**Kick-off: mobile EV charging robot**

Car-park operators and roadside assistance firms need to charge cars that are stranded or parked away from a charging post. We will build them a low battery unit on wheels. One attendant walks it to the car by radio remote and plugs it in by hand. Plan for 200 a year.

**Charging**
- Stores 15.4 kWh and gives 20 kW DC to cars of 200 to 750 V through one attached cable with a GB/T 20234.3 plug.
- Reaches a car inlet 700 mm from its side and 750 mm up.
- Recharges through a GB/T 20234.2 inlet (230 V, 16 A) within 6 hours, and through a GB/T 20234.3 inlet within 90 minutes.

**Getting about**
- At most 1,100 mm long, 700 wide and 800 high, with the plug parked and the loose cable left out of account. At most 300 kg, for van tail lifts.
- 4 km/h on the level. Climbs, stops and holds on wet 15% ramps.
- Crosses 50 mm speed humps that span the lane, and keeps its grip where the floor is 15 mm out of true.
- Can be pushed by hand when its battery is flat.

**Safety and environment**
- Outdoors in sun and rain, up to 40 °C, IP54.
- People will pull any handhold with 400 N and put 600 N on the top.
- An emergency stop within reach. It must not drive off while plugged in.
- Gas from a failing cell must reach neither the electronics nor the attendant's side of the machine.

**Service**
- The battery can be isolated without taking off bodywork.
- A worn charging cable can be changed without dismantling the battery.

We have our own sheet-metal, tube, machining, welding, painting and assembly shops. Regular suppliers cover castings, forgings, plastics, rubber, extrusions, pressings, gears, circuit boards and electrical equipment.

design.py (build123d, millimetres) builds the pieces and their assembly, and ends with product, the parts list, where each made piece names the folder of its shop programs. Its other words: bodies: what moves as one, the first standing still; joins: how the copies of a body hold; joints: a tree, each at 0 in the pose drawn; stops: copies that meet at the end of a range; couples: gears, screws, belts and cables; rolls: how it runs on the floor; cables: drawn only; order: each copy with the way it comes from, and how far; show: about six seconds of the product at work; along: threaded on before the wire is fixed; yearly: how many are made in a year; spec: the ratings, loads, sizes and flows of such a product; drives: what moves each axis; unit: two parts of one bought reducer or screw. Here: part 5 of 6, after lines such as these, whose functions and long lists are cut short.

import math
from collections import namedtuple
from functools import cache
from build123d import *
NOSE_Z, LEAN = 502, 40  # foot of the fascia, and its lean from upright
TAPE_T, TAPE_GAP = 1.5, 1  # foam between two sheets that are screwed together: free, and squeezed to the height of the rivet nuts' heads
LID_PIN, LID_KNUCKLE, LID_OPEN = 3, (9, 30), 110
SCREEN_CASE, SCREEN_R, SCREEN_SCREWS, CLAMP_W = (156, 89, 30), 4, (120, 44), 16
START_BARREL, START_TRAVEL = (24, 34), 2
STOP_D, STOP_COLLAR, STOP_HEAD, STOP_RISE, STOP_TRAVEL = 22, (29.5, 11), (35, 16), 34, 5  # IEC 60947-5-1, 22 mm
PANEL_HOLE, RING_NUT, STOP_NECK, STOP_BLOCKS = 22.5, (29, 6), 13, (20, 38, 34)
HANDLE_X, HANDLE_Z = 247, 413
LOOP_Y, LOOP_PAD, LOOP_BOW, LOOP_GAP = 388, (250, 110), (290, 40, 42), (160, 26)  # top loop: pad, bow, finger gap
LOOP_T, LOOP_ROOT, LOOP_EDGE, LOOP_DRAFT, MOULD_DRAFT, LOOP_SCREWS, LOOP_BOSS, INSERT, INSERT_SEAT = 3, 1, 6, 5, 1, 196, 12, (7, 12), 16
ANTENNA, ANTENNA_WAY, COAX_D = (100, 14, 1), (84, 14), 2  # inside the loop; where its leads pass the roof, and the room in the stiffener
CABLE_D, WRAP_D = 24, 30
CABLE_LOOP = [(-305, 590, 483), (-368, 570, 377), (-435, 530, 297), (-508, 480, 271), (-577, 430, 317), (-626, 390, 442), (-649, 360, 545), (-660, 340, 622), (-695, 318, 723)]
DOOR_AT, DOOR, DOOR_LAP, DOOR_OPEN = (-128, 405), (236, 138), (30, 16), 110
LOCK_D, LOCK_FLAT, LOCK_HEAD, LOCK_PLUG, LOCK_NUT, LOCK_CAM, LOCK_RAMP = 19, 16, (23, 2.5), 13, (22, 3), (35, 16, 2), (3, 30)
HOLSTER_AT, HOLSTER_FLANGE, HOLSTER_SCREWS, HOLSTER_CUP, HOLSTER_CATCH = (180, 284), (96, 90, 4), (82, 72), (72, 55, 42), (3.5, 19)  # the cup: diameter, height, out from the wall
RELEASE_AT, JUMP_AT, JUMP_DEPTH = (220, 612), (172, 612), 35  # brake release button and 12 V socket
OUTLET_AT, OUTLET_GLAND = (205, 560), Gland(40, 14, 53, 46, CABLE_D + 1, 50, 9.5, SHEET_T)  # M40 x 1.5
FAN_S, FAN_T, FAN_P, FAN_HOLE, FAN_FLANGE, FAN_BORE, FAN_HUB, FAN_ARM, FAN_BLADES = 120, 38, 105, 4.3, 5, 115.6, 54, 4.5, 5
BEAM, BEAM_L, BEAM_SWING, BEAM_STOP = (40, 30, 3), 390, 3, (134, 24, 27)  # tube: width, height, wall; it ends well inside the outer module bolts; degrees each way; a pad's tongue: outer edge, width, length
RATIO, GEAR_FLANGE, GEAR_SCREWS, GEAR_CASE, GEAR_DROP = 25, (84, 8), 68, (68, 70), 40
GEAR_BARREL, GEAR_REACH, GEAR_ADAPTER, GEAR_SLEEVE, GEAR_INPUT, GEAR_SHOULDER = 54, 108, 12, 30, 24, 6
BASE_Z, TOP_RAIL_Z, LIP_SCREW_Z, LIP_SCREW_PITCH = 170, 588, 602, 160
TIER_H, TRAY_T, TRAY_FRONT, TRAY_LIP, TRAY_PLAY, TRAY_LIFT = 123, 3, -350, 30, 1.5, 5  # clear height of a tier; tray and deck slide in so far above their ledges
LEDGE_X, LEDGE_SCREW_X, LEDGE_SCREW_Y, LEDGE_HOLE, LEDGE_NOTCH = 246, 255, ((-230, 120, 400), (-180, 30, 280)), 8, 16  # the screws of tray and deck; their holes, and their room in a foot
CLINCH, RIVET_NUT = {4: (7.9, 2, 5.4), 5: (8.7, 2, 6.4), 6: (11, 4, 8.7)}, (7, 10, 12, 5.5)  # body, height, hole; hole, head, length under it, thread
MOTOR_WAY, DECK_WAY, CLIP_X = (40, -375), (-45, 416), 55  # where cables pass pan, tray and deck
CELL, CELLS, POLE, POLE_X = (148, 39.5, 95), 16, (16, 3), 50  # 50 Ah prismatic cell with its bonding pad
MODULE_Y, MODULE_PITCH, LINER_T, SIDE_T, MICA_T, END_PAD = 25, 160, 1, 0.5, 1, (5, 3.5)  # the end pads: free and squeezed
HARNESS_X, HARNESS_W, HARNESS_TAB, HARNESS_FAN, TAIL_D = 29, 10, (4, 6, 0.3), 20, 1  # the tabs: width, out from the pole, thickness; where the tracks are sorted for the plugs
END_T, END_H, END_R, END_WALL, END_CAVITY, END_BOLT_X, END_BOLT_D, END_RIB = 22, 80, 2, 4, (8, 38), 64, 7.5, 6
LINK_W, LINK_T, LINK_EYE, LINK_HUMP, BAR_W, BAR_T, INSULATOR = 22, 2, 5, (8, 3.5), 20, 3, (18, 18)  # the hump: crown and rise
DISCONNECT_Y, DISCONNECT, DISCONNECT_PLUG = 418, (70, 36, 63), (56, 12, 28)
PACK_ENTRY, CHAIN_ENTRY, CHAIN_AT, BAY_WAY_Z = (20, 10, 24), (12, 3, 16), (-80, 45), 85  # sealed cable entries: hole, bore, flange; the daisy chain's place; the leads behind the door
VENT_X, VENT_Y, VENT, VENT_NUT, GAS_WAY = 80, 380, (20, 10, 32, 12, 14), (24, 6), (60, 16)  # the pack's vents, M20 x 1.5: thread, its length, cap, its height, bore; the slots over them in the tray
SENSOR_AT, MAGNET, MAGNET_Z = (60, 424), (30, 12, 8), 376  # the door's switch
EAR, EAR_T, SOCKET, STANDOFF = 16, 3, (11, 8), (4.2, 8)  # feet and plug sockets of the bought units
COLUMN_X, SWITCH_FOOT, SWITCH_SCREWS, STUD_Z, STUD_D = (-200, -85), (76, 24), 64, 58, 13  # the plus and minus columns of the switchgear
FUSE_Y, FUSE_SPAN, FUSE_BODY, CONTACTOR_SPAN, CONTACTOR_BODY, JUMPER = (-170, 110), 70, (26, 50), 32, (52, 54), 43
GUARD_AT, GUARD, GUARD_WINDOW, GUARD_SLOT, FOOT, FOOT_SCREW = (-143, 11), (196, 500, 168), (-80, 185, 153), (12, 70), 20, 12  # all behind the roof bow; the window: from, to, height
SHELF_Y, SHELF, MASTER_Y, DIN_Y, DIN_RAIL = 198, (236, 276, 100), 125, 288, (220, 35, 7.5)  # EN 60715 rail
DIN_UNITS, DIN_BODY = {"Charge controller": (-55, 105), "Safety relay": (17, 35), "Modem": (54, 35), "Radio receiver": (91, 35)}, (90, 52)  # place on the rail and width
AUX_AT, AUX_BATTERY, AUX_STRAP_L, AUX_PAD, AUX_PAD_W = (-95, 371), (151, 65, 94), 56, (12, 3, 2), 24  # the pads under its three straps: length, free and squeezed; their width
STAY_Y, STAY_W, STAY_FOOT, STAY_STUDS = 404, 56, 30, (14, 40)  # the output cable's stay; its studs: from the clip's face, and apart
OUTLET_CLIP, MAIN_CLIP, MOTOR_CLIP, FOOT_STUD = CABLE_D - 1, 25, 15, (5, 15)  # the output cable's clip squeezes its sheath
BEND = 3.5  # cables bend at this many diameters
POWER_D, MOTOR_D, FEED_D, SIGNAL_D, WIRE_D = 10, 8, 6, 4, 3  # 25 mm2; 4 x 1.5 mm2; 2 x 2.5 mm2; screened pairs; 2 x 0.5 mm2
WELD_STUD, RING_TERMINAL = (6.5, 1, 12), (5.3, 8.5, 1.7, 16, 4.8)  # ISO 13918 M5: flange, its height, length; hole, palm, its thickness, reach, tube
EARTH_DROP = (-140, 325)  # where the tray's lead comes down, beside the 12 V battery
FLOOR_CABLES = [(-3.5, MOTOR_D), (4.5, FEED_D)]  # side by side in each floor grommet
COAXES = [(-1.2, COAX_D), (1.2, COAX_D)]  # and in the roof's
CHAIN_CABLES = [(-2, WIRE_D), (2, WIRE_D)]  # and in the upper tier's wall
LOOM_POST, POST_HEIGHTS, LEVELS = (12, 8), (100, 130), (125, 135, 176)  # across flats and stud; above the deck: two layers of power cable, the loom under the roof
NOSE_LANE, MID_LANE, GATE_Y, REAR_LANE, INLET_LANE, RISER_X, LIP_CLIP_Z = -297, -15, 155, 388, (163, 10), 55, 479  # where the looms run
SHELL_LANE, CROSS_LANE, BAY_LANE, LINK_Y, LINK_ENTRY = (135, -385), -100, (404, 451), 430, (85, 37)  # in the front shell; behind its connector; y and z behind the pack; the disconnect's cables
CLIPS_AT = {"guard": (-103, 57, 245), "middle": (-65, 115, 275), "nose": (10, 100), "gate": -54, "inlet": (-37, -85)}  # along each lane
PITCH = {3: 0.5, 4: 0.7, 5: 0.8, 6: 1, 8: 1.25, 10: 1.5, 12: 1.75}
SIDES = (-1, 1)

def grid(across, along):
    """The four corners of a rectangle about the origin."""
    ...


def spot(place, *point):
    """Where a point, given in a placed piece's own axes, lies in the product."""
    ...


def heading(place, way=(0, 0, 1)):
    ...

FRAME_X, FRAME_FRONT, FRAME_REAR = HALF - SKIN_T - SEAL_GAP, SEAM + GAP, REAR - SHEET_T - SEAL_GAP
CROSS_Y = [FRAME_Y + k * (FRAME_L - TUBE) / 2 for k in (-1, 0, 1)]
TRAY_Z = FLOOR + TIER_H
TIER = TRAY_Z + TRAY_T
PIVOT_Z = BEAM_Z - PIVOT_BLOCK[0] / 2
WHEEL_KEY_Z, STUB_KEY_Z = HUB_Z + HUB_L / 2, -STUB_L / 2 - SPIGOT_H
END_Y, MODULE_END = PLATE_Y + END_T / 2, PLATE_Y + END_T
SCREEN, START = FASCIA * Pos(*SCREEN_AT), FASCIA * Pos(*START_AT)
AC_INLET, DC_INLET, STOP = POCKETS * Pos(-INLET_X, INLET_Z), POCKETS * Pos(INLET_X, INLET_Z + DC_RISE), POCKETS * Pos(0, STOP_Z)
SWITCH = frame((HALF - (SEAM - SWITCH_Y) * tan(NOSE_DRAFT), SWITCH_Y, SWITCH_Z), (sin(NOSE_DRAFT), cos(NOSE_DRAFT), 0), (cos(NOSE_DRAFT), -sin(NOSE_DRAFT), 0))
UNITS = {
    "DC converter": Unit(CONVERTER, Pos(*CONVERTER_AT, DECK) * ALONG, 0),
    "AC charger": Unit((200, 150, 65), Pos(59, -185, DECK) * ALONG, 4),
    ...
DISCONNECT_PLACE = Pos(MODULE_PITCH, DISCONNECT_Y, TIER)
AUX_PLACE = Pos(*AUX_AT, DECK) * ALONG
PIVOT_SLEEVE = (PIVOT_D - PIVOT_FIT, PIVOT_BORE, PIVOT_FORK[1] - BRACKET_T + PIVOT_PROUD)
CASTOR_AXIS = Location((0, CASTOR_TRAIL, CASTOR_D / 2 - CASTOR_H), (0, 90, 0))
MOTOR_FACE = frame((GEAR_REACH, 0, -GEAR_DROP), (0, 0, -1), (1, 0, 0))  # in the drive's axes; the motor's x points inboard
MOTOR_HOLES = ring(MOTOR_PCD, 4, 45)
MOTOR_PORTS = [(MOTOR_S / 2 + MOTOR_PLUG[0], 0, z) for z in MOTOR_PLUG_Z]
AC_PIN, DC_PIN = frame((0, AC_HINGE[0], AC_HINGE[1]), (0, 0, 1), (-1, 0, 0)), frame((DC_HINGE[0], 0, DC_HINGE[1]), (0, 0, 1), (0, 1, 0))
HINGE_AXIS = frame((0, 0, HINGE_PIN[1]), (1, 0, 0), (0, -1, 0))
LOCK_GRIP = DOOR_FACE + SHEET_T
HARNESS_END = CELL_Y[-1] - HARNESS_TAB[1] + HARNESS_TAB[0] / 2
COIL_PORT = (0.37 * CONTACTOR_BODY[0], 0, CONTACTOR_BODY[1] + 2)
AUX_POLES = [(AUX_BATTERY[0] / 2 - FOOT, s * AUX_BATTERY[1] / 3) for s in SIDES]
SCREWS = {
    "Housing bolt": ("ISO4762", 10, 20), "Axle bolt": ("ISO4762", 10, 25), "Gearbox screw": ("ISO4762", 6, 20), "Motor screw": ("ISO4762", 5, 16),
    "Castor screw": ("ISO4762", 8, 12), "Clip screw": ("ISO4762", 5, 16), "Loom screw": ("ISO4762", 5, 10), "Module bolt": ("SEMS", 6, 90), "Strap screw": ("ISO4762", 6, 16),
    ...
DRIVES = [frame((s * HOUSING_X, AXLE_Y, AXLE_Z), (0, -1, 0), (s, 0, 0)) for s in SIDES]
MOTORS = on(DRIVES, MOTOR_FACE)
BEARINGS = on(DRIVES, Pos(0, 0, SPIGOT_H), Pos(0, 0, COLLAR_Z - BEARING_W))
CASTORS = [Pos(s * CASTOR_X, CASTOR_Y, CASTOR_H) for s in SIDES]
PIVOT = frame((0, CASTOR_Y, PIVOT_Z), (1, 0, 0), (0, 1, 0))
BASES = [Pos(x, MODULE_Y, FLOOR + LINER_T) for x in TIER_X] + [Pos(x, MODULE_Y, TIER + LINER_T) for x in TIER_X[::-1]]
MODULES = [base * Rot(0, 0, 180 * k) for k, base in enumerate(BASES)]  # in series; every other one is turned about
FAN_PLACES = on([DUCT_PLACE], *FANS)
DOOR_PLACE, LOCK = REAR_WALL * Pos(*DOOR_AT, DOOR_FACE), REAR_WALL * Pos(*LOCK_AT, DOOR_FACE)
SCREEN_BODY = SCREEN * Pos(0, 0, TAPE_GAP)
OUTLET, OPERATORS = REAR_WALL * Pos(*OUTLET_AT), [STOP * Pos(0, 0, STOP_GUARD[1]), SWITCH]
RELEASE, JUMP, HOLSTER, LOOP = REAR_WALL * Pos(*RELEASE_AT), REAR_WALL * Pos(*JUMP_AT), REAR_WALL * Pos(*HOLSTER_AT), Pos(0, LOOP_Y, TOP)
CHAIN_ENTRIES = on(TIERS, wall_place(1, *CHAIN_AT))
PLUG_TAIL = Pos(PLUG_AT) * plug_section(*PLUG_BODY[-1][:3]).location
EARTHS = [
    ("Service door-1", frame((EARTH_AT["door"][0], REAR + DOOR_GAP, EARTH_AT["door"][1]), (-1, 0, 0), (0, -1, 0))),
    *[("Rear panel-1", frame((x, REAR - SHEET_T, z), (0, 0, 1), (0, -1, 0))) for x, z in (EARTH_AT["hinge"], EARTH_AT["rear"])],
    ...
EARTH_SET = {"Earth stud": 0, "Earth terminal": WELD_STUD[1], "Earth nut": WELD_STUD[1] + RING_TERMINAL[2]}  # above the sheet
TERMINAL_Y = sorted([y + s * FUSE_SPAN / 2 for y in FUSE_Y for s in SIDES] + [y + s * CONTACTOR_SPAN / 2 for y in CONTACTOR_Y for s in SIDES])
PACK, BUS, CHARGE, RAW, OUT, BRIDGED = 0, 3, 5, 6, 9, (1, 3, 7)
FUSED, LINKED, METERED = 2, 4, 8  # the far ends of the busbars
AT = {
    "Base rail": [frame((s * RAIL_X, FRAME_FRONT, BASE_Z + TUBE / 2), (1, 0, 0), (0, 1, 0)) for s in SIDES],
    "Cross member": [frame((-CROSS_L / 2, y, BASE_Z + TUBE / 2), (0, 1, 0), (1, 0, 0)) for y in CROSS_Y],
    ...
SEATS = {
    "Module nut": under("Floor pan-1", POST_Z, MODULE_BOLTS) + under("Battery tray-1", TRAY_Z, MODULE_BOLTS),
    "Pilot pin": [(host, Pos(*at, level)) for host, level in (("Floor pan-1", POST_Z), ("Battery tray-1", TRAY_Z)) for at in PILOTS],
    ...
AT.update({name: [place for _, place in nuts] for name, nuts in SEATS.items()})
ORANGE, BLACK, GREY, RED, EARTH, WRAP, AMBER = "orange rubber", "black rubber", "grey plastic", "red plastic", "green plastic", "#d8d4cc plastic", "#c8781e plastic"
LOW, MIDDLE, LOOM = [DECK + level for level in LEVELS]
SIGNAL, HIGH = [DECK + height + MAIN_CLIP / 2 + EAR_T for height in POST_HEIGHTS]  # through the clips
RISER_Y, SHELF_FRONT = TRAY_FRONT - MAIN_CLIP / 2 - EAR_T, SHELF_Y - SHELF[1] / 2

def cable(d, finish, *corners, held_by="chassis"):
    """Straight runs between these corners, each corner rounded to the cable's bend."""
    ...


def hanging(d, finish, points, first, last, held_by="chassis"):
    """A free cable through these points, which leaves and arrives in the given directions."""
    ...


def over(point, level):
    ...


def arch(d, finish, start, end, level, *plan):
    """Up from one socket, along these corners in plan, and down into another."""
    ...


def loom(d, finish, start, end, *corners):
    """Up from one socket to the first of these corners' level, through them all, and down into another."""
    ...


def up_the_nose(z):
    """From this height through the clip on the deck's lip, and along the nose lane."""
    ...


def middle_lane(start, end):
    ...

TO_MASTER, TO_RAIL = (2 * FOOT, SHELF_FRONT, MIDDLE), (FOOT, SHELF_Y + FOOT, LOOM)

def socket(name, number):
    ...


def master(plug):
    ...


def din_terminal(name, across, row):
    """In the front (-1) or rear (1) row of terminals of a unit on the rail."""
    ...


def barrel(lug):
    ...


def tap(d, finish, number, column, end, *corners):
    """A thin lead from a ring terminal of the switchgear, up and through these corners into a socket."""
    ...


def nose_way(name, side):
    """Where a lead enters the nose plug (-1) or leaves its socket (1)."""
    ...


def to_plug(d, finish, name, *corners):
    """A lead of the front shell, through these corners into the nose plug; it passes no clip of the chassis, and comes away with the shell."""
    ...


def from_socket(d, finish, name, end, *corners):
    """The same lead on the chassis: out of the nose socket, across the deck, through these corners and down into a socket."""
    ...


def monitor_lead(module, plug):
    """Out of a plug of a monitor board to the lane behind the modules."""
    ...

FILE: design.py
def output_cables():
    """The charging cable is threaded in from outside, one lug after the other, and made off from above once the rear panel is on."""
    breakout = Vector(-OUTLET_AT[0], STAY_Y - STAY_W / 2, OUTLET_AT[1])
    mouth, wrap_end = spot(OUTLET, 0, 0, OUTLET_GLAND.height), len(CABLE_LOOP) - 2
    rising = Vector(CABLE_LOOP[wrap_end + 1]) - Vector(CABLE_LOOP[wrap_end - 1])
    cores = [breakout + Vector(s * POWER_D / 2, 0, 0) for s in SIDES]
    pilot, earth = breakout + Vector(0, 0, MOTOR_D), breakout - Vector(0, 0, MOTOR_D)
    controller, bar, fan_out = din_terminal("Charge controller", -4, 1), socket("Earth bar", 3), breakout.Y - 2 * FOOT
    vehicle, auxiliary = socket("Vehicle supply", 2), breakout + Vector(FEED_D, 0, MOTOR_D)
    return [cable(CABLE_D, BLACK, breakout, mouth),
            hanging(WRAP_D, WRAP, [mouth, *CABLE_LOOP[:wrap_end + 1]], (0, 1, 0), rising),
            hanging(CABLE_D, BLACK, [*CABLE_LOOP[wrap_end:], PLUG_TAIL.position], rising, -heading(PLUG_TAIL), "plug"),
            *[cable(POWER_D, ORANGE, barrel(lug), barrel(lug) + heading(lug, (2 * FOOT, 0, 0)), (core.X, fan_out, core.Z), core) for lug, core in zip(AT["Switchgear lug"][2:], cores)],
            cable(SIGNAL_D, GREY, pilot, (pilot.X, fan_out, pilot.Z), (MID_LANE, fan_out, LOOM), over(controller, LOOM), controller),
            cable(FEED_D, RED, auxiliary, (auxiliary.X, fan_out, auxiliary.Z), *middle_lane(DIN_Y + FOOT, NOSE_LANE), over(vehicle, SIGNAL), vehicle),
            cable(FEED_D, EARTH, earth, (earth.X, bar.Y, earth.Z), over(bar, earth.Z), bar)]


def drive_cables():
    """Each motor's two cables pass under the castor beam."""
    cables, clip_z = [], BASE_Z - TAPE_GAP - MOTOR_CLIP / 2 - EAR_T
    for k, s in enumerate(SIDES):
        for (across, d), finish, port, number, rise in zip(FLOOR_CABLES, (ORANGE, GREY), MOTOR_PORTS, (1 - k, 3 - k), (4 + 2 * (s < 0), 7 + (s < 0))):
            start, end, x = spot(MOTORS[k], *port), socket("Motor driver", number), s * (MOTOR_WAY[0] + across)
            top = end.Z + rise * POWER_D
            cables.append(cable(d, finish, start, (x, start.Y, start.Z), (x, -FOOT, start.Z), (x, CROSS_Y[0] / 2, clip_z), (x, FRAME_FRONT, clip_z), (x, FRAME_FRONT - FOOT, PIVOT_Z),
                                (x, MOTOR_WAY[1], PIVOT_Z), (x, MOTOR_WAY[1], top), over(end, top), end))
    release, to_rail = socket("Brake release unit", 1), [*middle_lane(NOSE_LANE, MASTER_Y), TO_RAIL]
    for number, d, finish, end, corners in (
            (4, SIGNAL_D, GREY, din_terminal("Radio receiver", -1, -1), [*up_the_nose(HANDLE_Z), *to_rail]),  # commands
            (5, SIGNAL_D, RED, din_terminal("Radio receiver", 1, -1), [*up_the_nose(HANDLE_Z), *to_rail]),  # torque enable
            (6, SIGNAL_D, RED, release, [*up_the_nose(HANDLE_Z), *middle_lane(NOSE_LANE, release.Y)]),
            (7, FEED_D, RED, socket("Drive supply", 0), [*up_the_nose(HANDLE_Z)[:2], (RISER_X, NOSE_LANE, SIGNAL), (CLIPS_AT["nose"][1] + FOOT, NOSE_LANE, SIGNAL)])):
        start = socket("Motor driver", number)
        cables.append(cable(d, finish, start, over(start, TRAY_Z - FOOT), (RISER_X, RISER_Y, TRAY_Z + TRAY_LIP), *corners[1:], over(end, corners[-1][2]), end))
    return cables


def tap_cables():
    """The thin leads at pack, bus and output voltage."""
    fuses, lane, monitor = "Auxiliary fuse block", GUARD_AT[0], "Insulation monitor"
    rear, past = (lane, CLIPS_AT["guard"][2] + FOOT), (MID_LANE, CROSS_LANE)
    return [
        *[tap(SIGNAL_D, ORANGE, number, column, socket(fuses, 2 * k + column)) for k, number in enumerate((FUSED, LINKED)) for column in (0, 1)],
        *[tap(SIGNAL_D, ORANGE, number, 0, socket("Pre-charge unit", k), (lane, TERMINAL_Y[number])) for k, number in enumerate((FUSED, LINKED))],
        *[tap(SIGNAL_D, ORANGE, CHARGE, column, socket("Voltage transducer", column), (lane, CLIPS_AT["guard"][1] - EAR)) for column in (0, 1)],
        *[tap(SIGNAL_D, ORANGE, OUT, column, socket("Voltage transducer", 3 + column)) for column in (0, 1)],
        *[tap(SIGNAL_D, ORANGE, METERED, column, socket(monitor, 0), (lane, TERMINAL_Y[OUT]), rear) for column in (0, 1)],
        *[arch(d, ORANGE, socket(fuses, number), socket(name, port), SIGNAL, (MID_LANE, socket(fuses, number).Y), *plan) for number, d, name, port, *plan in (
            (4, FEED_D, "AC charger", 1, past), (5, FEED_D, "Drive supply", 1, past), (6, FEED_D, "Control supply", 0, past, (INLET_LANE[0], CROSS_LANE)), (7, SIGNAL_D, "Vehicle supply", 0, (MID_LANE, NOSE_LANE)))],
        arch(SIGNAL_D, ORANGE, socket(fuses, 8), socket(monitor, 1), SIGNAL, rear),
    ]


def auxiliary_cables():
    """12 V, from the control supply, the control battery and the jump socket. The supply's remote-on line runs through the main switch and then the master's relay."""
    fuse, charge, supply, enable = [socket("Control fuse", k) for k in (0, 1)], socket("Control supply", 1), master("supply"), master("enable")
    plus, minus = [spot(AUX_PLACE, *pole, AUX_BATTERY[2] + 6) for pole in AUX_POLES]
    switch, remote = [spot(SWITCH, k * SOCKET[0] / 2, 0, -STOP_NECK - STOP_BLOCKS[2]) for k in (-1, 0, 1)], nose_way("remote on", 1)
    release, jump = [spot(RELEASE, s * SOCKET[0] / 2, 0, -STOP_NECK - STOP_BLOCKS[2]) for s in SIDES], spot(JUMP, 0, 0, -JUMP_DEPTH)
    to_fuse, across = middle_lane(DIN_Y + FOOT, fuse[0].Y), (INLET_LANE[0] - 2 * FOOT, CROSS_LANE)

    def wire(finish, end, *corners):
        return cable(SIGNAL_D, finish, *corners, over(end, corners[-1][2]), end)

    return [
        arch(SIGNAL_D, RED, charge, fuse[0], SIGNAL, across), loom(SIGNAL_D, BLACK, charge, supply, (charge.X + FOOT, 0, SIGNAL), TO_MASTER),
        loom(SIGNAL_D, RED, plus, fuse[0], *to_fuse), loom(SIGNAL_D, BLACK, minus, supply, *middle_lane(DIN_Y + FOOT, SHELF_FRONT), TO_MASTER),
        *[to_plug(SIGNAL_D, finish, name, port, knee, over(knee, NOSE_Z + FOOT)) for port, name, finish in zip(switch, ("switch in", "switch out", "remote on"), (RED, RED, GREY)) for knee in [port - heading(SWITCH) * EAR]],
        from_socket(SIGNAL_D, RED, "switch in", fuse[1], (*across, SIGNAL)), from_socket(SIGNAL_D, RED, "switch out", supply, *middle_lane(CROSS_LANE, SHELF_FRONT), TO_MASTER),
        wire(GREY, enable, remote, (remote.X, SHELF_FRONT, remote.Z)), arch(SIGNAL_D, GREY, enable, socket("Control supply", 2), MIDDLE),
        *[wire(RED, end, port, port - Vector(0, FOOT, 0), *to_fuse) for port, end in zip((*release, jump), (fuse[1], socket("Brake release unit", 0), fuse[0]))],
    ]


def earth_cables():
    """A lead from the frame, the battery tray and each cover to the earth bar; the door's loops across its hinge from the rear panel, and the right panel's runs behind the pack."""
    door, hinge, rear, post, left, right, roof, tray = [spot(place, RING_TERMINAL[3], 0, RING_TERMINAL[4] / 2) for place in AT["Earth terminal"]]
    bar, level, loop = [socket("Earth bar", k) for k in range(UNITS["Earth bar"].sockets)], TOP_RAIL_Z - 2 * SIGNAL_D, door.Z + 2 * BEND * SIGNAL_D
    way, low = Vector(DECK_WAY[0], DECK_WAY[1] - SIGNAL_D, TIER + BAY_WAY_Z), bar[0].Z + FOOT
    return [
        cable(SIGNAL_D, EARTH, hinge, over(hinge, loop), (door.X - 3 * FOOT, hinge.Y, loop), (door.X - 3 * FOOT, door.Y, door.Z), door, held_by="door"),
        arch(SIGNAL_D, EARTH, left, bar[5], level),
        arch(SIGNAL_D, EARTH, post, bar[9], level),
        cable(SIGNAL_D, EARTH, roof, (bar[6].X, roof.Y, roof.Z), (bar[6].X, roof.Y, LOOM - FOOT), over(bar[6], level), bar[6]),
        arch(SIGNAL_D, EARTH, rear, bar[8], level),
        cable(SIGNAL_D, EARTH, right, over(right, BAY_LANE[1]), (LEDGE_SCREW_X, *BAY_LANE), (SENSOR_AT[0], *BAY_LANE), (0, way.Y, way.Z), way, over(way, level), over(bar[7], level), bar[7]),
        cable(SIGNAL_D, EARTH, tray, tray - Vector(BEND * SIGNAL_D, 0, 0), (*DECK_WAY, way.Z - FOOT), (*DECK_WAY, level), (*EARTH_DROP, level), (*EARTH_DROP, low), over(bar[0], low), bar[0]),
        arch(SIGNAL_D, EARTH, socket("Insulation monitor", 3), bar[4], LOW - 3 * FOOT),
        loom(SIGNAL_D, EARTH, socket("AC charger", 0), bar[2], *middle_lane(CROSS_LANE, DIN_Y + FOOT)),
    ]


def control_cables():
    lane, panel = GUARD_AT[0], master("panel")
    coils = [spot(place, *COIL_PORT) for place in AT["Contactor"]]
    meters = [spot(place, 0, 0, COIL_PORT[2]) for place in AT["Meter"]]
    screen, start = [[spot(place, 0, 0, -depth - k * FOOT) for k in (0, 1)] for place, depth in ((SCREEN_BODY, SCREEN_CASE[2] + SOCKET[1]), (START, START_BARREL[1]))]
    stop, riser_x = spot(OPERATORS[0], 0, STOP_BLOCKS[1] / 2, SOCKET[1] - STOP_NECK - STOP_BLOCKS[2]), MID_LANE - FOOT
    relay, door = [din_terminal("Safety relay", across, row) for row in SIDES for across in (-1, 0, 1)], socket("Door sensor", 0)
    way, interlock = Vector(DECK_WAY[0] + SIGNAL_D, DECK_WAY[1], TIER + BAY_WAY_Z), spot(DISCONNECT_PLACE, SOCKET[0] - DISCONNECT[0] / 2, SOCKET[0], DISCONNECT[2])
    parked, riser = spot(HOLSTER, 0, 0, -SOCKET[1]), Vector(DECK_WAY[0], DECK_WAY[1] + SIGNAL_D, HOLSTER_AT[1])
    gate, to_panel = [(lane, GATE_Y, SIGNAL), (MID_LANE, GATE_Y, SIGNAL), TO_MASTER], [*middle_lane(CROSS_LANE, SHELF_FRONT), TO_MASTER]
    return [
        *[loom(WIRE_D, finish, coil, master(plug), (lane, coil.Y, SIGNAL), *gate) for coil in coils for finish, plug in ((BLACK, "coils"), (GREY, "contacts"))],
        loom(WIRE_D, BLACK, socket("Pre-charge unit", 2), master("coils"), *gate),
        *[loom(WIRE_D, GREY, meter, master("meter"), (lane, meter.Y, SIGNAL), *gate) for meter in meters],
        loom(WIRE_D, GREY, socket("Voltage transducer", 2), master("meter"), (COLUMN_X[1], GATE_Y, SIGNAL), *gate[1:]),
        to_plug(SIGNAL_D, GREY, "screen", *screen, (riser_x, NOSE_LANE, screen[1].Z), (riser_x, NOSE_LANE, HIGH)), from_socket(SIGNAL_D, GREY, "screen", panel, *to_panel),
        to_plug(SIGNAL_D, GREY, "start", *start, (SHELL_LANE[0], start[1].Y, start[1].Z)), from_socket(SIGNAL_D, GREY, "start", panel, *to_panel),
        to_plug(SIGNAL_D, RED, "stop", stop, over(stop, NOSE_Z), (RISER_X, SHELL_LANE[1], NOSE_Z), (*SHELL_LANE, NOSE_Z)),
        from_socket(SIGNAL_D, RED, "stop", relay[0], *middle_lane(CROSS_LANE, MASTER_Y), TO_RAIL),
        arch(SIGNAL_D, GREY, interlock, door, way.Z, (LINK_ENTRY[0], BAY_LANE[0])),
        cable(SIGNAL_D, GREY, door, over(door, way.Z), (0, door.Y, way.Z), way, over(way, LOOM), over(relay[4], LOOM), relay[4]),
        cable(SIGNAL_D, RED, parked, (parked.X, riser.Y, parked.Z), riser, over(riser, LOOM), over(relay[3], LOOM), relay[3]),
        arch(SIGNAL_D, RED, relay[1], master("safety"), LOOM),
        arch(SIGNAL_D, RED, relay[2], din_terminal("Charge controller", 2, -1), LOOM),
        arch(SIGNAL_D, RED, din_terminal("Charge controller", 3, 1), din_terminal("Radio receiver", 1, 1), LOOM),
        arch(SIGNAL_D, RED, relay[5], socket("DC converter", 5), LOOM, (SHELF[0], DIN_Y + 2 * FOOT), (SHELF[0], GATE_Y)),
        *[arch(SIGNAL_D, GREY, din_terminal("Charge controller", across, row), end, LOOM) for across, row, end in (
            (1, -1, master("can")), (-1, -1, socket("DC converter", 4)), (-3, -1, socket("AC charger", 2)), (-2, 1, socket("Insulation monitor", 2)),
            (2, 1, din_terminal("Modem", 0, 1)), (4, 1, din_terminal("Radio receiver", -1, 1)))],
        *[loom(SIGNAL_D, GREY, din_terminal("Charge controller", across, -1), socket(name, port), TO_RAIL, *middle_lane(MASTER_Y, y))
          for across, name, port, y in ((0, "Drive supply", 2, CROSS_LANE), (-2, "Vehicle supply", 1, NOSE_LANE))],
        *[arch(WIRE_D, BLACK, spot(fan, 0, FAN_S / 2, FAN_T / 2), master("fans"), LOOM) for fan in FAN_PLACES],
    ]


def antenna_cables():
    (span, _, height), tip = LOOP_BOW, ANTENNA[0] / 2
    radius = (span ** 2 / 4 + height ** 2) / (2 * height)
    z = height - radius + math.sqrt((radius - LOOP_T - ANTENNA[2] - COAX_D / 2) ** 2 - tip ** 2)
    return [cable(COAX_D, BLACK, spot(LOOP, tip, x, z), spot(LOOP, ANTENNA_WAY[0] + x, 0, height / 2), (ANTENNA_WAY[0] + x, LOOP_Y, LOOM), over(end, LOOM), end)
            for (x, _), end in zip(COAXES, (din_terminal("Modem", 1, 1), din_terminal("Radio receiver", 0, 1)))]


def monitor_cables():
    """The daisy chain from the master through all six boards, each from an upper port to the next lower one, and the flat tails of each module's harness.
    On every module the strip with nine taps goes to the even socket, and the strip with eight to the odd one."""
    chain, way = master("chain"), Vector(DECK_WAY[0] - SIGNAL_D, DECK_WAY[1])

    def rising(module, plug):
        lead = monitor_lead(module, plug)
        return [*lead, over(lead[1], BASES[module].position.Z - LINER_T + CHAIN_AT[1])]

    def inward(tier, across):
        """From the way behind the pack through its wall."""
        entry = spot(CHAIN_ENTRIES[tier], across, 0, 0)
        return [over(way, entry.Z), (entry.X, way.Y, entry.Z), (entry.X, VENT_Y, entry.Z)]

    cables = [cable(WIRE_D, GREY, chain, over(chain, LOOM), (MID_LANE, SHELF_Y, LOOM), over(way, LOOM), *inward(1, CHAIN_CABLES[0][0]), *rising(5, "chain a")[::-1]),
              cable(WIRE_D, GREY, *rising(3, "chain b"), *inward(1, CHAIN_CABLES[1][0])[::-1], *inward(0, 0), *rising(2, "chain a")[::-1]),
              *[cable(WIRE_D, GREY, *rising(k, "chain b"), *rising(k - 1, "chain a")[::-1]) for k in (5, 4, 2, 1)]]
    for k, (base, module) in enumerate(zip(BASES, MODULES)):
        for plug, s in (("even taps", 1), ("odd taps", -1)):  # the side of the strip, in the module's own axes
            lead, x, y = monitor_lead(k, plug), spot(module, s * HARNESS_X, 0).X - base.position.X, MODULE_END + END_RIB / 2
            under, top = END_H - (2 + s / 2) * TAIL_D, CELL[2] + POLE[1] / 2
            cables.append(cable(TAIL_D, AMBER, *lead, over(lead[1], base.position.Z + under), spot(base, x, y, under), spot(base, x, y, top), spot(base, x, HARNESS_END, top)))
    return cables


# The lists of the product
def every(name):
    return [f"{name}-{k + 1}" for k in range(len(AT[name]))]


def share(name, k, parts):
    """The k-th of so many equal shares of a piece's copies."""
    copies = every(name)
    return copies[k * len(copies) // parts:(k + 1) * len(copies) // parts]


def nth(k, *names):
    return [f"{name}-{k + 1}" for name in names]


def both(*names):
    return nth(0, *names) + nth(1, *names)


def nuts_in(*hosts):
    return [(copy, place) for name, nuts in SEATS.items() for copy, (host, place) in zip(every(name), nuts) if host in hosts]


def xyz(vector):
    return [round(v, 4) for v in vector]


def put(copies, way=(0, 0, 1), travel=60):
    return {"put": copies, "from": xyz(way), "travel": travel}


def nut_steps(*hosts, but=()):
    """The nuts, studs and pins that these copies hold, but for some kinds: one step for each side from which they go in."""
    sides = {}
    for copy, place in nuts_in(*hosts):
        if not copy.startswith(but):
            sides.setdefault(tuple(xyz(heading(place) * (1 if "nut" in copy else -1))), []).append(copy)
    return [put(copies, way, 15) for way, copies in sides.items()]


def earth_steps(host):
    return [put(nth(k, name), heading(place), 15) for k, (owner, place) in enumerate(EARTHS) if owner == host for name in EARTH_SET]


def group(name, *steps):
    return {"group": name, "steps": list(steps)}


def made(name, material, finish, **more):
    return {name: {"folder": name.lower().replace(" ", "_"), "material": material, "finish": finish, **more}}


def bought(title, *parts):
    """The parts of one bought unit: name, material, finish, grams and threads."""
    return {name: {"bought": title, "material": material, "finish": finish, "grams": grams, **({"threads": list(threads)} if threads else {})} for name, material, finish, grams, *threads in parts}


def thread(d, start, end, male=False, pitch=None):
    return {"male": male, "d": d, "pitch": pitch or PITCH[d], "from": xyz(start), "to": xyz(end)}


def tapped(d, holes, z, depth, place=Location()):
    return [thread(d, spot(place, *hole, z), spot(place, *hole, z - depth)) for hole in holes]


def neck(d, length, pitch=1.5):
    return thread(d, (0, 0, 0), (0, 0, -length), True, pitch)


def nut_thread(d, height, pitch=1.5):
    return thread(d, (0, 0, height), (0, 0, 0), False, pitch)


def studs(span):
    return tapped(6, [(0, s * span / 2) for s in SIDES], STUD_Z, 12)


def gland(name, size, cable_range, grams):
    return bought(f"IP68 nylon cable gland with locknut, M{size.d} x 1.5, for {cable_range} mm", (name, "PA6", "black plastic", grams, neck(size.d, size.thread)), (name + " nut", "PA6", "black plastic", grams / 8, nut_thread(size.d, size.nut_t)))


def operator(name, title, moving, colour):
    return bought(title, (name + " body", "PA6", "black plastic", 14, neck(STOP_D, STOP_NECK)), (moving, "PA6", colour, 9), (name + " nut", "PA6", "grey plastic", 4, nut_thread(STOP_D, RING_NUT[1])), (name + " contacts", "PA6", "grey plastic", 28))


def cased(name, title, finish, grams, material="aluminium"):
    return bought(title, (name, material, finish, grams))


FRAME_STEEL, SHEET_STEEL, ZINC_SHEET = ("mild steel S235", "dark grey paint"), ("steel DC01", "white paint"), ("galvanised steel DX51D", "zinc steel")
ROOF_GREY = "#d9dfe4 paint"
PIECES = {
    **made("Front shell", "ABS V0", "white paint"), **made("Top cover", "steel DC01", ROOF_GREY), **made("Left panel", *SHEET_STEEL), **made("Right panel", *SHEET_STEEL),
    **made("Rear panel", *SHEET_STEEL), **made("Service door", *SHEET_STEEL), **made("Door gasket", "foam", "black"), **made("Handle", "aluminium 6061-T6", "#3c3a3c anodised aluminium"),
    **made("Top loop", "ASA", "white plastic"), **made("Handle bracket", "mild steel S235", "zinc steel"), **made("Screen clamp", *ZINC_SHEET),
    **{name: piece for kind in ("Base rail", "Cross member", "Outrigger", "Post", "Top rail", "Castor pad", "Drive bracket", "Floor pan", "Skirt bracket", "Skirt rib",
                                 "Ledge", "Beam bracket", "Castor beam", "Pivot block", "Roof bow", "Rail cap", "Battery tray") for name, piece in made(kind, *FRAME_STEEL).items()},
    **made("Seam hoop", "steel DC01", FRAME_STEEL[1]), **made("Roof rib", "steel DC01", ROOF_GREY), **made("Intake grille", *SHEET_STEEL), **made("Exhaust grille", *SHEET_STEEL),
    **made("Pack front wall", "steel DC01", FRAME_STEEL[1]), **made("Pack rear wall", "steel DC01", FRAME_STEEL[1]), **made("Battery hatch", *SHEET_STEEL),
    **made("Pivot sleeve", "stainless steel 303", "stainless steel"), **made("Side sheet", "PC V0", "black plastic"), **made("Module lid", "PC V0", "black plastic"), **made("Terminal cover", "PC V0", "orange plastic"),
    **{name: piece for kind in ("Module strap", "Control shelf", "Fan duct", "Cable stay", "Battery strap") for name, piece in made(kind, *ZINC_SHEET).items()},
    **made("Equipment deck", "aluminium 5052-H32", "aluminium"), **made("Roof stiffener", "steel DC01", ROOF_GREY),
    **made("Bearing housing", "aluminium 6061-T6", "aluminium"), **made("Stub axle", "steel C45", "blackened steel"), **made("Inner spacer", "steel C45", "steel"),
    **made("Outer spacer", "aluminium 6061-T6", "aluminium"), **made("End washer", "mild steel S235", "zinc steel"),
    **made("End plate", "aluminium 6063-T6", "aluminium"), **made("Module liner", "PC V0", "black plastic"),
    **made("Cell link", "aluminium 1050-H14", "aluminium"), **made("Module busbar", "copper", "tin"),
    **made("Switchgear busbar", "copper", "tin"), **made("Switchgear guard", "PC V0", "clear"), **made("Monitor board", "FR4", "green"), **made("Master board", "FR4", "green"),
    # The screws of drives, castors, frame, modules and handles are set with medium thread locker
    **{name: {"bought": f"{standard} M{d}x{length}"} for name, (standard, d, length) in SCREWS.items() if standard in ("ISO4762", "ISO7380")},
    **{name: piece for kind, (standard, d, length) in SCREWS.items() if standard == "ISO7380-2"
       for name, piece in bought(f"flanged button head screw M{d} x {length}, ISO 7380-2, stainless A2", (kind, "stainless steel", "stainless steel", 3.9, neck(d, length, PITCH[d]))).items()},
    **{name: piece for kind, (standard, d, length) in SCREWS.items() if standard == "SEMS"
       for name, piece in bought(f"M{d} x {length} cap screw 8.8 with captive conical spring washer", (kind, "steel", "zinc steel", round(4 + 0.2 * length), neck(d, length, PITCH[d]))).items()},
    "Foot stud": {"bought": f"STUD M{FOOT_STUD[0]}x{FOOT_STUD[1]}"}, "Foot nut": {"bought": "ISO7040 M5"}, "Pivot nut": {"bought": "ISO7040 M12"},
    **bought("self-clinching flush-head pilot pin 6 x 12, steel", ("Pilot pin", "steel", "zinc steel", 2.7)),
    **bought("flanged composite bush 20 x 23 x 16.5, flange 30", ("Pivot bush", "mild steel strip with sintered bronze and PTFE lining", "tin-plated steel", 15.8)),
    **bought("rotary shaft seal 32 x 45 x 7, type AS, nbr", ("Shaft seal", "rubber", "black rubber", 12)),
    **bought("nylon expanding rivet 4 x 6, reusable", ("Cover rivet", "PA6", "black plastic", 0.2)),
    **{name: piece for kind, height in zip(("Loom post", "Tall loom post"), POST_HEIGHTS) for name, piece in bought(
        f"nylon hexagon spacer M5 x {height}, male and female", (kind, "PA6", "black plastic", height / 7, neck(5, LOOM_POST[1], PITCH[5]), *tapped(5, [(0, 0)], height, LOOM_POST[0]))).items()},
    **{name: {"bought": f"CLINCH M{d}"} for name, d in (("Module nut", 6), ("Frame nut", 6), ("Sheet nut", 5), ("Skirt nut", 4))},
    **bought("blind rivet nut M5, flat head, sheet 0.5-3, steel", ("Rivet nut", "steel", "zinc steel", 1.6, *tapped(5, [(0, 0)], RIVET_NUT[3] - RIVET_NUT[2], RIVET_NUT[3]))),
    **bought("blind rivet nut M5 with spacer head 12 x 4, sheet 0.5-3, steel", ("Spacer nut", "steel", "zinc steel", 4.4, *tapped(5, [(0, 0)], RIVET_NUT[3] - RIVET_NUT[2], RIVET_NUT[3]))),
    "Standoff": {"bought": f"STANDOFF M3x{STANDOFF[1]}"}, "Loop insert": {"bought": f"INSERT M6x{INSERT[1]}"},
    "Inlet nut": {"bought": "ISO10511 M4"}, "Fan nut": {"bought": "ISO10511 M4"}, "Earth nut": {"bought": "ISO7040 M5"},
    "Bearing outer ring": {"bought": "BEARING 6205"}, "Bearing inner ring": {"bought": "BEARING 6205"},
    **bought("shaft circlip DIN 471 25 x 1.2, groove 23.9 x 1.3", ("Circlip", "spring steel", "blackened steel", 1.8)),
    **bought("parallel key DIN6885 A 8 x 7 x 40, steel C45", ("Wheel key", "steel C45", "steel", 17)),
    **bought("parallel key DIN6885 A 6 x 6 x 32, steel C45", ("Gearbox key", "steel C45", "steel", 9)),
    **bought("EPDM push-in grommet, hole 25, bore 19, sheet 3", ("Grommet", "rubber", "black rubber", 3)),
    **bought("EPDM push-in cable entry IP65, hole 25, sheet 2, for cables 8 and 6", ("Floor grommet", "rubber", "black rubber", 4)),
    **bought("EPDM push-in cable entry IP67, hole 20, sheet 1.2, for a cable of 10", ("Pack entry", "rubber", "black rubber", 1.3)),
    **bought("EPDM push-in cable entry IP67, hole 12, sheet 1.2, for a cable of 3", ("Lower chain entry", "rubber", "black rubber", 0.6)),
    **bought("EPDM push-in cable entry IP67, hole 12, sheet 1.2, for two cables of 3", ("Upper chain entry", "rubber", "black rubber", 0.6)),
    **bought("EPDM push-in duckbill drain, hole 8, sheet 2", ("Drain", "rubber", "black rubber", 0.6)),
    **bought("protective vent M20 x 1.5 with locknut, breathing membrane that bursts at 4 kPa, IP67", ("Pack vent", "aluminium", "aluminium", 24, neck(VENT[0], VENT[1])),
             ("Pack vent nut", "aluminium", "aluminium", 3, nut_thread(VENT[0], VENT_NUT[1]))),
    **bought("self-adhesive silicone foam tape V0 8 x 7, 2.5 m", ("Pack seal", "foam", "grey", 30)),
    **bought("self-adhesive EPDM foam tape 10 x 6", ("Floor seal", "foam", "black", 8)),
    **bought("self-adhesive soft EPDM foam tape 10 x 6, 1.4 m", ("Seam seal", "foam", "light grey", 9)),
    **bought("self-adhesive soft EPDM foam tape 10 x 8, 0.6 m", ("Roof seal", "foam", "light grey", 5)),
    **bought("self-adhesive EPDM foam tape 16 x 1.5, 0.9 m", ("Intake seal", "foam", "light grey", 2)),
    **bought("self-adhesive EPDM foam tape 16 x 1.5, 0.5 m", ("Hatch seal", "foam", "light grey", 1)),
    **bought("self-adhesive EPDM foam pad 40 x 40 x 6", ("Hatch pad", "foam", "black", 1.2)),
    **bought("self-adhesive EPDM foam tape 16 x 1.5, 0.8 m", ("Exhaust seal", "foam", "light grey", 2)),
    **bought("EPDM push-in cable entry IP67, hole 8, sheet 1.5, for two cables of 2", ("Antenna grommet", "rubber", "black rubber", 0.5)),
    **bought("self-adhesive insulating compression pad, silicone foam V0, 148 x 95 x 5", ("End pad", "foam", "grey", 18)),
    **bought("self-adhesive extra-soft EPDM foam tape 25 x 6, 2.6 m", ("Side seal", "foam", "light grey", 32)),
    **bought("self-adhesive soft EPDM foam tape 18 x 2, 0.7 m", ("Lap seal", "foam", "light grey", 3)),
    **bought("self-adhesive extra-soft EPDM foam tape 25 x 6, 2 m", ("Rear seal", "foam", "light grey", 28)),
    **bought("EPDM push-in grommet, hole 8, bore 5, sheet 1.5", ("Fan grommet", "rubber", "black rubber", 0.4)),
    **bought("steel spacer 12 x 8.4 x 4, zinc plated", ("Handle sleeve", "steel", "zinc steel", 1.8)),
    **bought("EPDM sponge washer 18 x 12 x 1.5", ("Handle seal", "foam", "black", 0.1)),
    **bought("self-adhesive EPDM foam pad 24 x 12 x 3", ("Battery pad", "foam", "black", 0.1)),

    **bought("weld stud M5 x 12, ISO 13918 PT, steel 4.8, copper plated", ("Earth stud", "mild steel S235", "copper plated steel", 1.62, thread(5, (0, 0, 2), (0, 0, WELD_STUD[2]), True))),
    **bought("bare ring terminal 4 mm2, M5", ("Earth terminal", "copper", "tin", 1.5)),
    **bought("ring terminal 2.5 mm2, M6, with heat-shrink sleeve", ("Tap terminal", "copper", "tin", 1.8)),
    **bought("cushioned loop clamp for a 15 mm bundle, M5", ("Motor cable clip", "steel", "black rubber", 9)),
    **bought(f"cushioned loop clamp, {OUTLET_CLIP} mm, M5", ("Output cable clip", "steel", "black rubber", 15)),
    **bought("cushioned loop clamp for a 25 mm bundle, M5", ("Loom clip", "steel", "black rubber", 15)),
    **bought("cushioned loop clamp for a 10 mm cable, M5", ("Riser clip", "steel", "black rubber", 7)),
    **gland("Outlet gland", OUTLET_GLAND, "22 to 32", 80),
    **bought("drive wheel 200 x 50, elastic solid rubber on cast iron, bore 25 with keyway, 300 kg", ("Wheel centre", "cast iron", "dark grey paint", 3000), ("Tyre", "rubber", "black rubber", 500)),
    **bought("plate castor with double ball race, polyurethane wheel 125 x 37, 200 kg", ("Castor plate", "steel", "zinc steel", 304), ("Castor fork", "steel", "zinc steel", 430), ("Castor wheel", "rubber", "black rubber", 358)),
    **bought(f"right-angle planetary gearbox {RATIO} : 1, two stages, hollow output 20, 60 mm motor flange, 90 N m", ("Gearbox case", "aluminium", "aluminium", 2100, *tapped(5, MOTOR_HOLES, 0, GEAR_ADAPTER, MOTOR_FACE)),
             ("Gearbox output", "steel", "steel", 200), ("Gearbox input", "steel", "steel", 200)),
    **bought("brushless servo motor 48 V 400 W, 3000 rpm, 1.27 N m, with encoder and spring-applied brake 2 N m 24 V 8 W, IP65", ("Motor stator", "aluminium", "black paint", 1500), ("Motor rotor", "steel", "steel", 400)),
    **bought("prismatic lithium iron phosphate cell 3.2 V 50 Ah, 148 x 39 x 95, with vent and insulating wrap", ("Cell", "aluminium", "#2f6fc0 plastic", 1100)),
    **bought("hexagon insulator 18 x 18, M6, 1000 V", ("Terminal post", "bakelite", "#a03020 plastic", 16, neck(6, 9, 1), *tapped(6, [(0, 0)], INSULATOR[1], 11))),
    **bought("mica sheet 1 mm, self-adhesive, 632 x 95", ("Mica barrier", "mica", "#c8b890", 125)),
    **bought("self-adhesive flexible tap harness for 16 cells, 17 fused taps with nickel tabs, two 10 k thermistors, keyed tails at the minus end", ("Tap harness", "PC V0", "#c8781e plastic", 60)),
    **bought("self-adhesive flexible tap harness for 16 cells, 17 fused taps with nickel tabs, two 10 k thermistors, keyed crossed tails at the plus end", ("Crossed tap harness", "PC V0", "#c8781e plastic", 60)),
    **bought("laminated aluminium expansion connector 22 x 2, ten foils of 0.2, press-welded ends, nickel-faced M6 eye", ("Terminal bar", "aluminium 1050-H14", "nickel", 10)),
    **bought("hybrid connector with latch, finger-safe: 2 x 80 A 750 V and earth, 3 x 16 A 250 V, 26 signal contacts 10 A", ("Nose socket", "PA6-GF30 V0", "orange plastic", 150), ("Nose plug", "PA6-GF30 V0", "orange plastic", 170)),
    **bought("tube lug 25 mm2, M6, tinned copper, with heat-shrink sleeve", ("Pack lug", "copper", "tin", 12), ("Switchgear lug", "copper", "tin", 12)),
    **bought("tube lug 25 mm2, M6, 90 degrees, tinned copper", ("Upright lug", "copper", "tin", 14)),
    **bought("manual service disconnect 500 V DC with 160 A fuse, interlock and keyed finger-safe cable plug", ("Disconnect base", "PA6-GF30 V0", "black plastic", 220), ("Disconnect plug", "PA6-GF30 V0", "orange plastic", 130),
             ("Link plug", "PA6-GF30 V0", "orange plastic", 45)),
    **bought("sealed lead-acid battery 12 V 7 Ah, with 15 A fuse link", ("Control battery", "ABS", "dark grey plastic", 2400)),
    **bought("bolted DC fuse 1000 V 100 A on its holder", ("Fuse", "ceramic", "white", 260, *studs(FUSE_SPAN))),
    **bought("DC current and energy meter with shunt, 1000 V 150 A, CAN", ("Meter", "PA6", "grey plastic", 220, *studs(FUSE_SPAN))),
    **bought("sealed DC contactor 900 V 150 A, coil 12 V 6 W, with auxiliary contact", ("Contactor", "PA6-GF30", "black plastic", 330, *studs(CONTACTOR_SPAN))),
    **cased("DC converter", "isolated DC converter 20 kW, 240 to 360 V 90 A in, 200 to 750 V 67 A out, CAN, with its own fans", "zinc steel", 9500, "steel"),
    **cased("AC charger", "battery charger 3.3 kW, 230 V AC in, 240 to 360 V DC out, CAN, fused, with its own fans", "aluminium", 3800),
    **cased("Drive supply", "bidirectional isolated DC converter 1 kW, 240 to 360 V in, 48 V 21 A out, 60 A peak, enabled over CAN", "aluminium", 1200),
    **cased("Control supply", "isolated DC converter 200 W, 240 to 360 V in, 13.8 V 15 A out, switched on by a dry contact on its output side, under 0.5 mA when off", "aluminium", 550),
    **cased("Vehicle supply", "isolated DC converter 150 W, 240 to 360 V in, 12 V 10 A out, current limited, with enable input", "aluminium", 300),
    **cased("Brake release unit", "DC converter 24 W, 9 to 18 V in, 24 V 1 A out, with blocking diodes", "black plastic", 30, "PA6"),
    **cased("Voltage transducer", "two-channel isolated voltage transducer 1000 V DC, fused inputs, 12 V supply, CAN", "grey plastic", 70, "PC"),
    **cased("Antenna", "self-adhesive flexible antenna 100 x 14, 4G and 2.4 GHz, IP67", "black plastic", 4, "PC"),
    **cased("Pre-charge unit", "pre-charge relay 450 V 10 A with resistor 100 ohm, coil 12 V", "black plastic", 150, "PA6"),
    **cased("Auxiliary fuse block", "finger-safe fuse block 500 V DC, two feeds, 16 A, 6 A and three of 2 A", "grey plastic", 170, "PA6"),
    **cased("Control fuse", "self-resetting electronic fuse 12 V 10 A, with low-voltage cut-off", "black plastic", 30, "PA6"),
    **cased("Insulation monitor", "two-channel insulation monitor 1000 V DC, 12 V supply, CAN", "grey plastic", 180, "PC"),
    **cased("Earth bar", "earth bar, ten ways, brass", "brass", 200, "brass"),
    **cased("Door sensor", "coded magnetic door switch 12 V, two channels, range 15 mm", "black plastic", 45, "PBT-GF30"),
    **cased("Door magnet", "coded magnet for the door switch, 30 x 12 x 8, self-adhesive", "black plastic", 12, "PBT-GF30"),
    **cased("Motor driver", "dual servo motor driver 48 V, 2 x 30 A peak, with brake outputs and safe torque off", "black paint", 650),
    **cased("Charge controller", "DC charge controller GB/T 27930, 12 V, three CAN ports, with plug-present contact", "light grey plastic", 260, "PC"),
    **cased("Safety relay", "safety relay 12 V, two channels, three contacts 6 A", "yellow plastic", 190, "PA6"),
    **cased("Modem", "4G modem 12 V, OCPP 1.6J", "light grey plastic", 120, "PC"),
    **cased("Radio receiver", "remote-control receiver 2.4 GHz, 12 V, CAN, for a hand remote with hold-to-run key, with stop relay that opens on loss of signal", "light grey plastic", 110, "PC"),
    **cased("DIN rail", "top-hat rail EN 60715 35 x 7.5, 220 long", "zinc steel", 75, "steel"),
    **bought("axial fan 120 x 120 x 38, 12 V 18 W, 290 m3/h, 190 Pa", ("Fan frame", "PBT-GF30", "black plastic", 180), ("Fan rotor", "PBT-GF30", "dark grey plastic", 124)),
    **bought("filter mat G3, 10 mm, on self-adhesive hook tape, 290 x 78", ("Intake filter", "felt", "white", 8)),
    **bought("filter pad G3 with sealed rim, 238 x 120 x 18, on self-adhesive hook tape", ("Exhaust filter", "felt", "white", 14)),
    **bought("7 inch touch screen 12 V 5 W, CAN, IP65 front", ("Screen case", "ABS", "#77777c plastic", 420, *tapped(4, grid(*SCREEN_SCREWS), -SCREEN_CASE[2], -10)),
             ("Screen face", "glass", "#b9c8dc paint", 35), ("Screen gasket", "foam", "grey", 1)),
    **bought("square illuminated push button 12 V, green, IP65", ("Start button body", "PC", "#8fb8b0 plastic", 28, neck(START_BARREL[0], START_BARREL[1] / 2)), ("Start button cap", "PC", "#18a890 plastic", 7),
             ("Start button nut", "PA6", "black plastic", 3, nut_thread(START_BARREL[0], RING_NUT[1]))),
    **operator("Stop", "latching mushroom stop button for a 22 mm hole, head 35, 2 NC 6 A, IP65", "Stop head", "red plastic"),
    **operator("Main switch", "selector switch 22 mm, two positions, 2 NO, 10 A", "Main switch knob", "black plastic"),
    **operator("Brake release", "push button 22 mm, spring return, 1 NO 6 A, IP65", "Brake release head", "black plastic"),
    **bought("12 V panel socket 22 mm with cap, diode and 10 A fuse, IP65", ("Jump socket", "PA6", "black plastic", 25, neck(STOP_D, STOP_NECK)), ("Jump socket nut", "PA6", "black plastic", 4, nut_thread(STOP_D, RING_NUT[1]))),
    **bought("yellow guard collar for a 22 mm stop button", ("Stop collar", "PC", "#f2b630 plastic", 14)),
    **bought("AC charging inlet GB/T 20234.2, 250 V 32 A, with sprung lid and sealed plug switch 12 V, closed while the inlet is empty", ("AC inlet body", "PA6-GF30 V0", "#e2e2e6 plastic", 300), ("AC inlet lid", "PA6", "#23272e plastic", 45)),
    **bought("DC charging inlet GB/T 20234.3, 750 V 80 A, with sprung lid", ("DC inlet body", "PA6-GF30 V0", "#23272e plastic", 650), ("DC inlet lid", "PA6", "#23272e plastic", 50)),
    **bought("DC charging plug GB/T 20234.3, 750 V 80 A, with lock and pin thermistors", ("Charging plug", "PA6-GF30 V0", "black plastic", 1500)),
    **bought("holster for a GB/T 20234.3 plug, with latch catch and sealed plug-present switch 12 V", ("Plug holster", "PA6", "black plastic", 190)),
    **bought("cabinet hinge 54 x 50, zinc die-cast, with stop at 110 degrees", ("Hinge wall leaf", "zinc", "black paint", 50), ("Hinge door leaf", "zinc", "black paint", 48)),
    **bought("cam lock 19 x 16, cam 35, 2 keys", ("Lock barrel", "zinc", "chrome", 10, neck(LOCK_D, LOCK_GRIP - 0.2, 1)), ("Lock cam", "steel", "zinc steel", 18), ("Lock nut", "steel", "zinc steel", 3, nut_thread(LOCK_D, LOCK_NUT[1], 1))),
}
for springy in ("Grommet", "Floor grommet", "Fan grommet", "Pack entry", "Lower chain entry", "Upper chain entry", "Drain", "Circlip"):
    PIECES[springy]["flexible"] = True

HANDS = ("left", "right")
TURNING = ("Stub axle", "Inner spacer", "Circlip", "Wheel key", "Gearbox key", "Wheel centre", "Tyre", "End washer", "Axle bolt", "Gearbox output")
BODIES = {
    "chassis": [],
    "beam": nth(0, "Castor beam", "Pivot block") + both("Castor pad", "Pivot bush", "Castor plate") + every("Castor screw"),
    **{f"{hand} wheel": nth(k, *TURNING) + nth(2 * k, "Bearing inner ring") + nth(2 * k + 1, "Bearing inner ring") for k, hand in enumerate(HANDS)},
    **{f"{hand} {body}": nth(k, *names) for k, hand in enumerate(HANDS) for body, names in (
        ("rotor", ("Motor rotor", "Gearbox input")), ("castor", ("Castor fork",)), ("castor wheel", ("Castor wheel",)), ("fan", ("Fan rotor",)))},
    "AC lid": ["AC inlet lid-1"], "DC lid": ["DC inlet lid-1"], "stop": ["Stop head-1"], "start": ["Start button cap-1"], "main switch": ["Main switch knob-1"], "brake release": ["Brake release head-1"],
    "door": nth(0, "Service door", "Lock barrel", "Lock nut", "Door magnet", *EARTH_SET) + both("Hinge door leaf") + share("Hinge screw", 1, 2) + [copy for copy, _ in nuts_in("Service door-1")],
    "lock": ["Lock cam-1"], "plug": ["Charging plug-1"],
}


def joint(name, place, axis=None, kind="hinge", carrier="chassis", **more):
    return {"name": name, "type": kind, "on": carrier, "moves": name, "at": xyz(place.position), "axis": xyz(axis or heading(place)), **more}


JOINTS = [
    *[joint(f"{hand} wheel", DRIVES[k] * Pos(0, 0, WHEEL_KEY_Z), (1, 0, 0)) for k, hand in enumerate(HANDS)],
    *[joint(f"{hand} rotor", MOTORS[k]) for k, hand in enumerate(HANDS)],
    joint("beam", PIVOT, range=[-BEAM_SWING, BEAM_SWING], holds_by="load"),  # it follows an uneven floor
    *[joint(f"{hand} castor", CASTORS[k], carrier="beam") for k, hand in enumerate(HANDS)],
    *[joint(f"{hand} castor wheel", CASTORS[k] * CASTOR_AXIS, carrier=f"{hand} castor") for k, hand in enumerate(HANDS)],
    *[joint(f"{hand} fan", FAN_PLACES[k]) for k, hand in enumerate(HANDS)],
    *[joint(f"{kind} lid", place, range=[0, LID_OPEN], holds_by="hand") for kind, place in (("AC", AC_INLET * AC_PIN), ("DC", DC_INLET * DC_PIN))],  # each lid's own spring shuts it
    joint("stop", STOP, -heading(STOP), "slide", range=[0, STOP_TRAVEL]),
    joint("start", START, -heading(START), "slide", range=[0, START_TRAVEL]),
    joint("main switch", SWITCH, range=[0, 90]),
    joint("brake release", RELEASE, -heading(RELEASE), "slide", range=[0, STOP_TRAVEL]),
    joint("door", AT["Hinge"][0] * HINGE_AXIS, range=[0, DOOR_OPEN], after={"lock": 90}, holds_by="hand"),
    joint("lock", LOCK, carrier="door", range=[0, 90]),
    joint("plug", PLUG_TAIL, kind="ball", slack=True),
]


def frame_joins():
    """MIG welds; the pan is stitched to the rails, and the skirt bracket's tongue is spot welded under it. Caps and sills are welded tight; the pack's walls are stitched, and caulked before coating."""
    pairs = [("Skirt bracket-1", "Floor pan-1"), *[(rib, other) for rib in both("Skirt rib") for other in nth(0, "Skirt bracket", "Floor pan", "Beam bracket")], ("Roof bow-1", "Seam hoop-1")]
    pairs += [("Beam bracket-1", other) for other in nth(0, "Cross member", "Floor pan")] + [(other, "Castor beam-1") for other in (*both("Castor pad"), "Pivot block-1")]
    for k in (0, 1):
        rail, top = nth(k, "Base rail", "Top rail")
        pairs += [(other, rail) for other in (*every("Cross member"), *share("Outrigger", k, 2), *nth(k, "Drive bracket"), "Floor pan-1")]
        pairs += [(post, other) for post, foot in zip(share("Post", k, 2), share("Outrigger", k, 2)) for other in (foot, top, *every("Ledge")[k::2])]
        pairs += [("Roof bow-1", top), ("Seam hoop-1", top), ("Seam hoop-1", share("Post", k, 2)[0]), ("Seam hoop-1", share("Rail cap", k, 2)[0]), *[(cap, top) for cap in share("Rail cap", k, 2)]]
        walls = nth(k, "Pack front wall", "Pack rear wall")
        pairs += [walls, *[(wall, ("Floor pan-1", "Battery tray-1")[k]) for wall in walls]]
    return [[*pair, "weld"] for pair in pairs + [(outrigger, "Floor pan-1") for outrigger in every("Outrigger")]]


def harness(k):
    return f"{'Tap harness' if k % 2 else 'Crossed tap harness'}-{k // 2 + 1}"


def module_joins(k):
    """Cells are bonded face to face and to the liner; side sheets, harness and lid are stuck on."""
    cells, links, pads, sheets, bars = [share(name, k, len(MODULES)) for name in ("Cell", "Cell link", "End pad", "Side sheet", "Terminal bar")]
    stack = [pads[1], *cells, pads[0]]
    return [*[[a, b, "glue"] for a, b in zip(stack, stack[1:])], *[[cell, other, "glue"] for cell in cells for other in nth(k, "Module liner")],
            *[[other, cell, "glue"] for other in (*sheets, harness(k), *nth(k, "Module lid")) for cell in (cells[0], cells[CELLS // 2], cells[-1])],  # the harness's tabs are laser welded with the links
            *[[link, cell, "weld"] for j, link in enumerate(links) for cell in cells[j:j + 2]], [bars[0], cells[0], "weld"], [bars[1], cells[-1], "weld"]]  # laser welds on the poles, which leave the cells cool


MICA = {0: "Mica barrier-1", 1: "Mica barrier-2", 4: "Mica barrier-3", 5: "Mica barrier-4"}  # by module
JOINS = [
    *frame_joins(), *[join for k in range(len(MODULES)) for join in module_joins(k)],
    *[[mica, share("Module strap", k, len(MODULES))[k % 2], "glue"] for k, mica in MICA.items()],
    *[[nut, host, "crimp" if name in ("Rivet nut", "Spacer nut") else "press"] for name, nuts in SEATS.items() for nut, (host, _) in zip(every(name), nuts)],
    *[[standoff, "Control shelf-1", "press"] for standoff in every("Standoff")],
    *[[insert, "Top loop-1", "press"] for insert in every("Loop insert")],  # knurled, and set hot
    *[[f"Bearing inner ring-{k + 1}", f"Stub axle-{k // 2 + 1}", "press"] for k in range(len(BEARINGS))],
    *[[*nth(k, "Shaft seal", "Bearing housing"), "press"] for k in (0, 1)], *[[bush, "Pivot block-1", "press"] for bush in every("Pivot bush")],
    ["Antenna grommet-1", "Top cover-1", "snap"],
    *[[rivet, f"Module lid-{k + 1}", "press"] for rivet, k in zip(every("Cover rivet"), (2, 1, 0, 0, 1, 2, 3, 4, 5, 5, 4, 3))],
    *[[f"{name}-1", "DIN rail-1", "snap"] for name in DIN_UNITS], *[[entry, "Floor pan-1", "snap"] for entry in every("Floor grommet") + every("Drain")],
    *[[entry, f"Pack {('front', 'rear')[k % 2]} wall-{k // 2 + 1}", "snap"] for k, entry in enumerate(every("Pack entry"))],
    ["Lower chain entry-1", "Pack rear wall-1", "snap"], ["Upper chain entry-1", "Pack rear wall-2", "snap"],
    *[[seal, host, "glue"] for name, hosts in (("Pack seal", ("Battery tray-1", "Equipment deck-1")), ("Lap seal", ("Left panel-1", "Right panel-1")), ("Intake seal", ("Right panel-1",) * 2)) for seal, host in zip(both(name), hosts)],
    *[[f"{name}-1", f"{host}-1", "glue"] for host, names in (
        ("Rear panel", ("Door gasket", "Rear seal", "Exhaust seal", "Hatch seal")), ("Battery hatch", ("Hatch pad",)), ("Front shell", ("Floor seal",)), ("Seam hoop", ("Seam seal", "Roof seal")),
        ("Service door", ("Door magnet",)), ("Top loop", ("Antenna",))) for name in names],
    *[[pad, f"Battery strap-{k // 2 + 1}", "glue"] for k, pad in enumerate(every("Battery pad"))],
    ["Exhaust filter-1", "Exhaust grille-1", "glue"], *[[*nth(k, "Intake filter", "Intake grille"), "glue"] for k in (0, 1)],  # only their hook tape is stuck on, and the mats pull off it
    ["Top loop-1", "Top cover-1", "glue"],  # bedded in sealant, which keeps water out while its screws hold it
    *[[member, "Top cover-1", "weld"] for member in (*every("Roof stiffener"), "Roof rib-1")], *[[stud, host, "weld"] for stud, (host, _) in zip(every("Earth stud"), EARTHS)],
    *[[f"Side seal-{k + 1}", member, "glue"] for k in (0, 1) for member in (*share("Post", k, 2), *nth(k, "Top rail"), "Floor pan-1")],
]

ABOVE, BELOW, AHEAD, BEHIND = Vector(0, 0, 1), Vector(0, 0, -1), Vector(0, -1, 0), Vector(0, 1, 0)
OUTWARD = [Vector(s, 0, 0) for s in SIDES]


def frame_steps():
    """The frame is drilled for its rivet nuts after welding, and coated before they are set."""
    return [
        put(every("Base rail")), put(every("Cross member")), *[put(share("Outrigger", k, 2), OUTWARD[k]) for k in (0, 1)], put(both("Drive bracket"), BELOW),
        group("skirt", put(["Skirt bracket-1"]), *nut_steps("Skirt bracket-1")), group("pan", put(["Floor pan-1"]), *nut_steps("Floor pan-1", but="Spacer nut"), put(["@skirt"], BELOW)), put(["@pan"], AHEAD + ABOVE * 10, 200),
        put(["Beam bracket-1"], BELOW, 100), put(both("Skirt rib"), BELOW, 150), put(every("Post")),
        put(every("Top rail")), put(every("Rail cap")[::2], AHEAD, 20), put(every("Rail cap")[1::2], BEHIND, 20), *earth_steps("Post-3"),
        *[step for k, ledge in enumerate(every("Ledge")) for step in (group(f"ledge {k + 1}", put([ledge]), *nut_steps(ledge)), put([f"@ledge {k + 1}"], -OUTWARD[k % 2], 40))],
        put(["Pack front wall-1"], ABOVE, 420), put(["Pack rear wall-1"], ABOVE, 420), put(["Roof bow-1"]), put(["Seam hoop-1"], AHEAD),
        *nut_steps(*every("Post"), *every("Top rail"), "Cross member-1", "Floor pan-1", but=("Module nut", "Sheet nut", "Pilot pin")),
        put(every("Floor grommet") + every("Drain"), ABOVE, 20), put(every("Pack vent"), BELOW, 20), put(every("Pack vent nut"), ABOVE, 20), put(["Lower chain entry-1"], BEHIND, 20),
    ]


def beam_steps():
    """The block is reamed for its bushes once the beam is welded."""
    return [
        group("beam", put(["Castor beam-1"]), put(both("Castor pad") + ["Pivot block-1"], BELOW), put(["Pivot bush-1"], AHEAD, 20), put(["Pivot bush-2"], BEHIND, 20)),
        put(["@beam"], BELOW, 120), put(["Pivot sleeve-1"], AHEAD, PIVOT_SLEEVE[2]), put(["Pivot bolt-1"], BEHIND, 115), put(["Pivot nut-1"], AHEAD, 30),
    ]
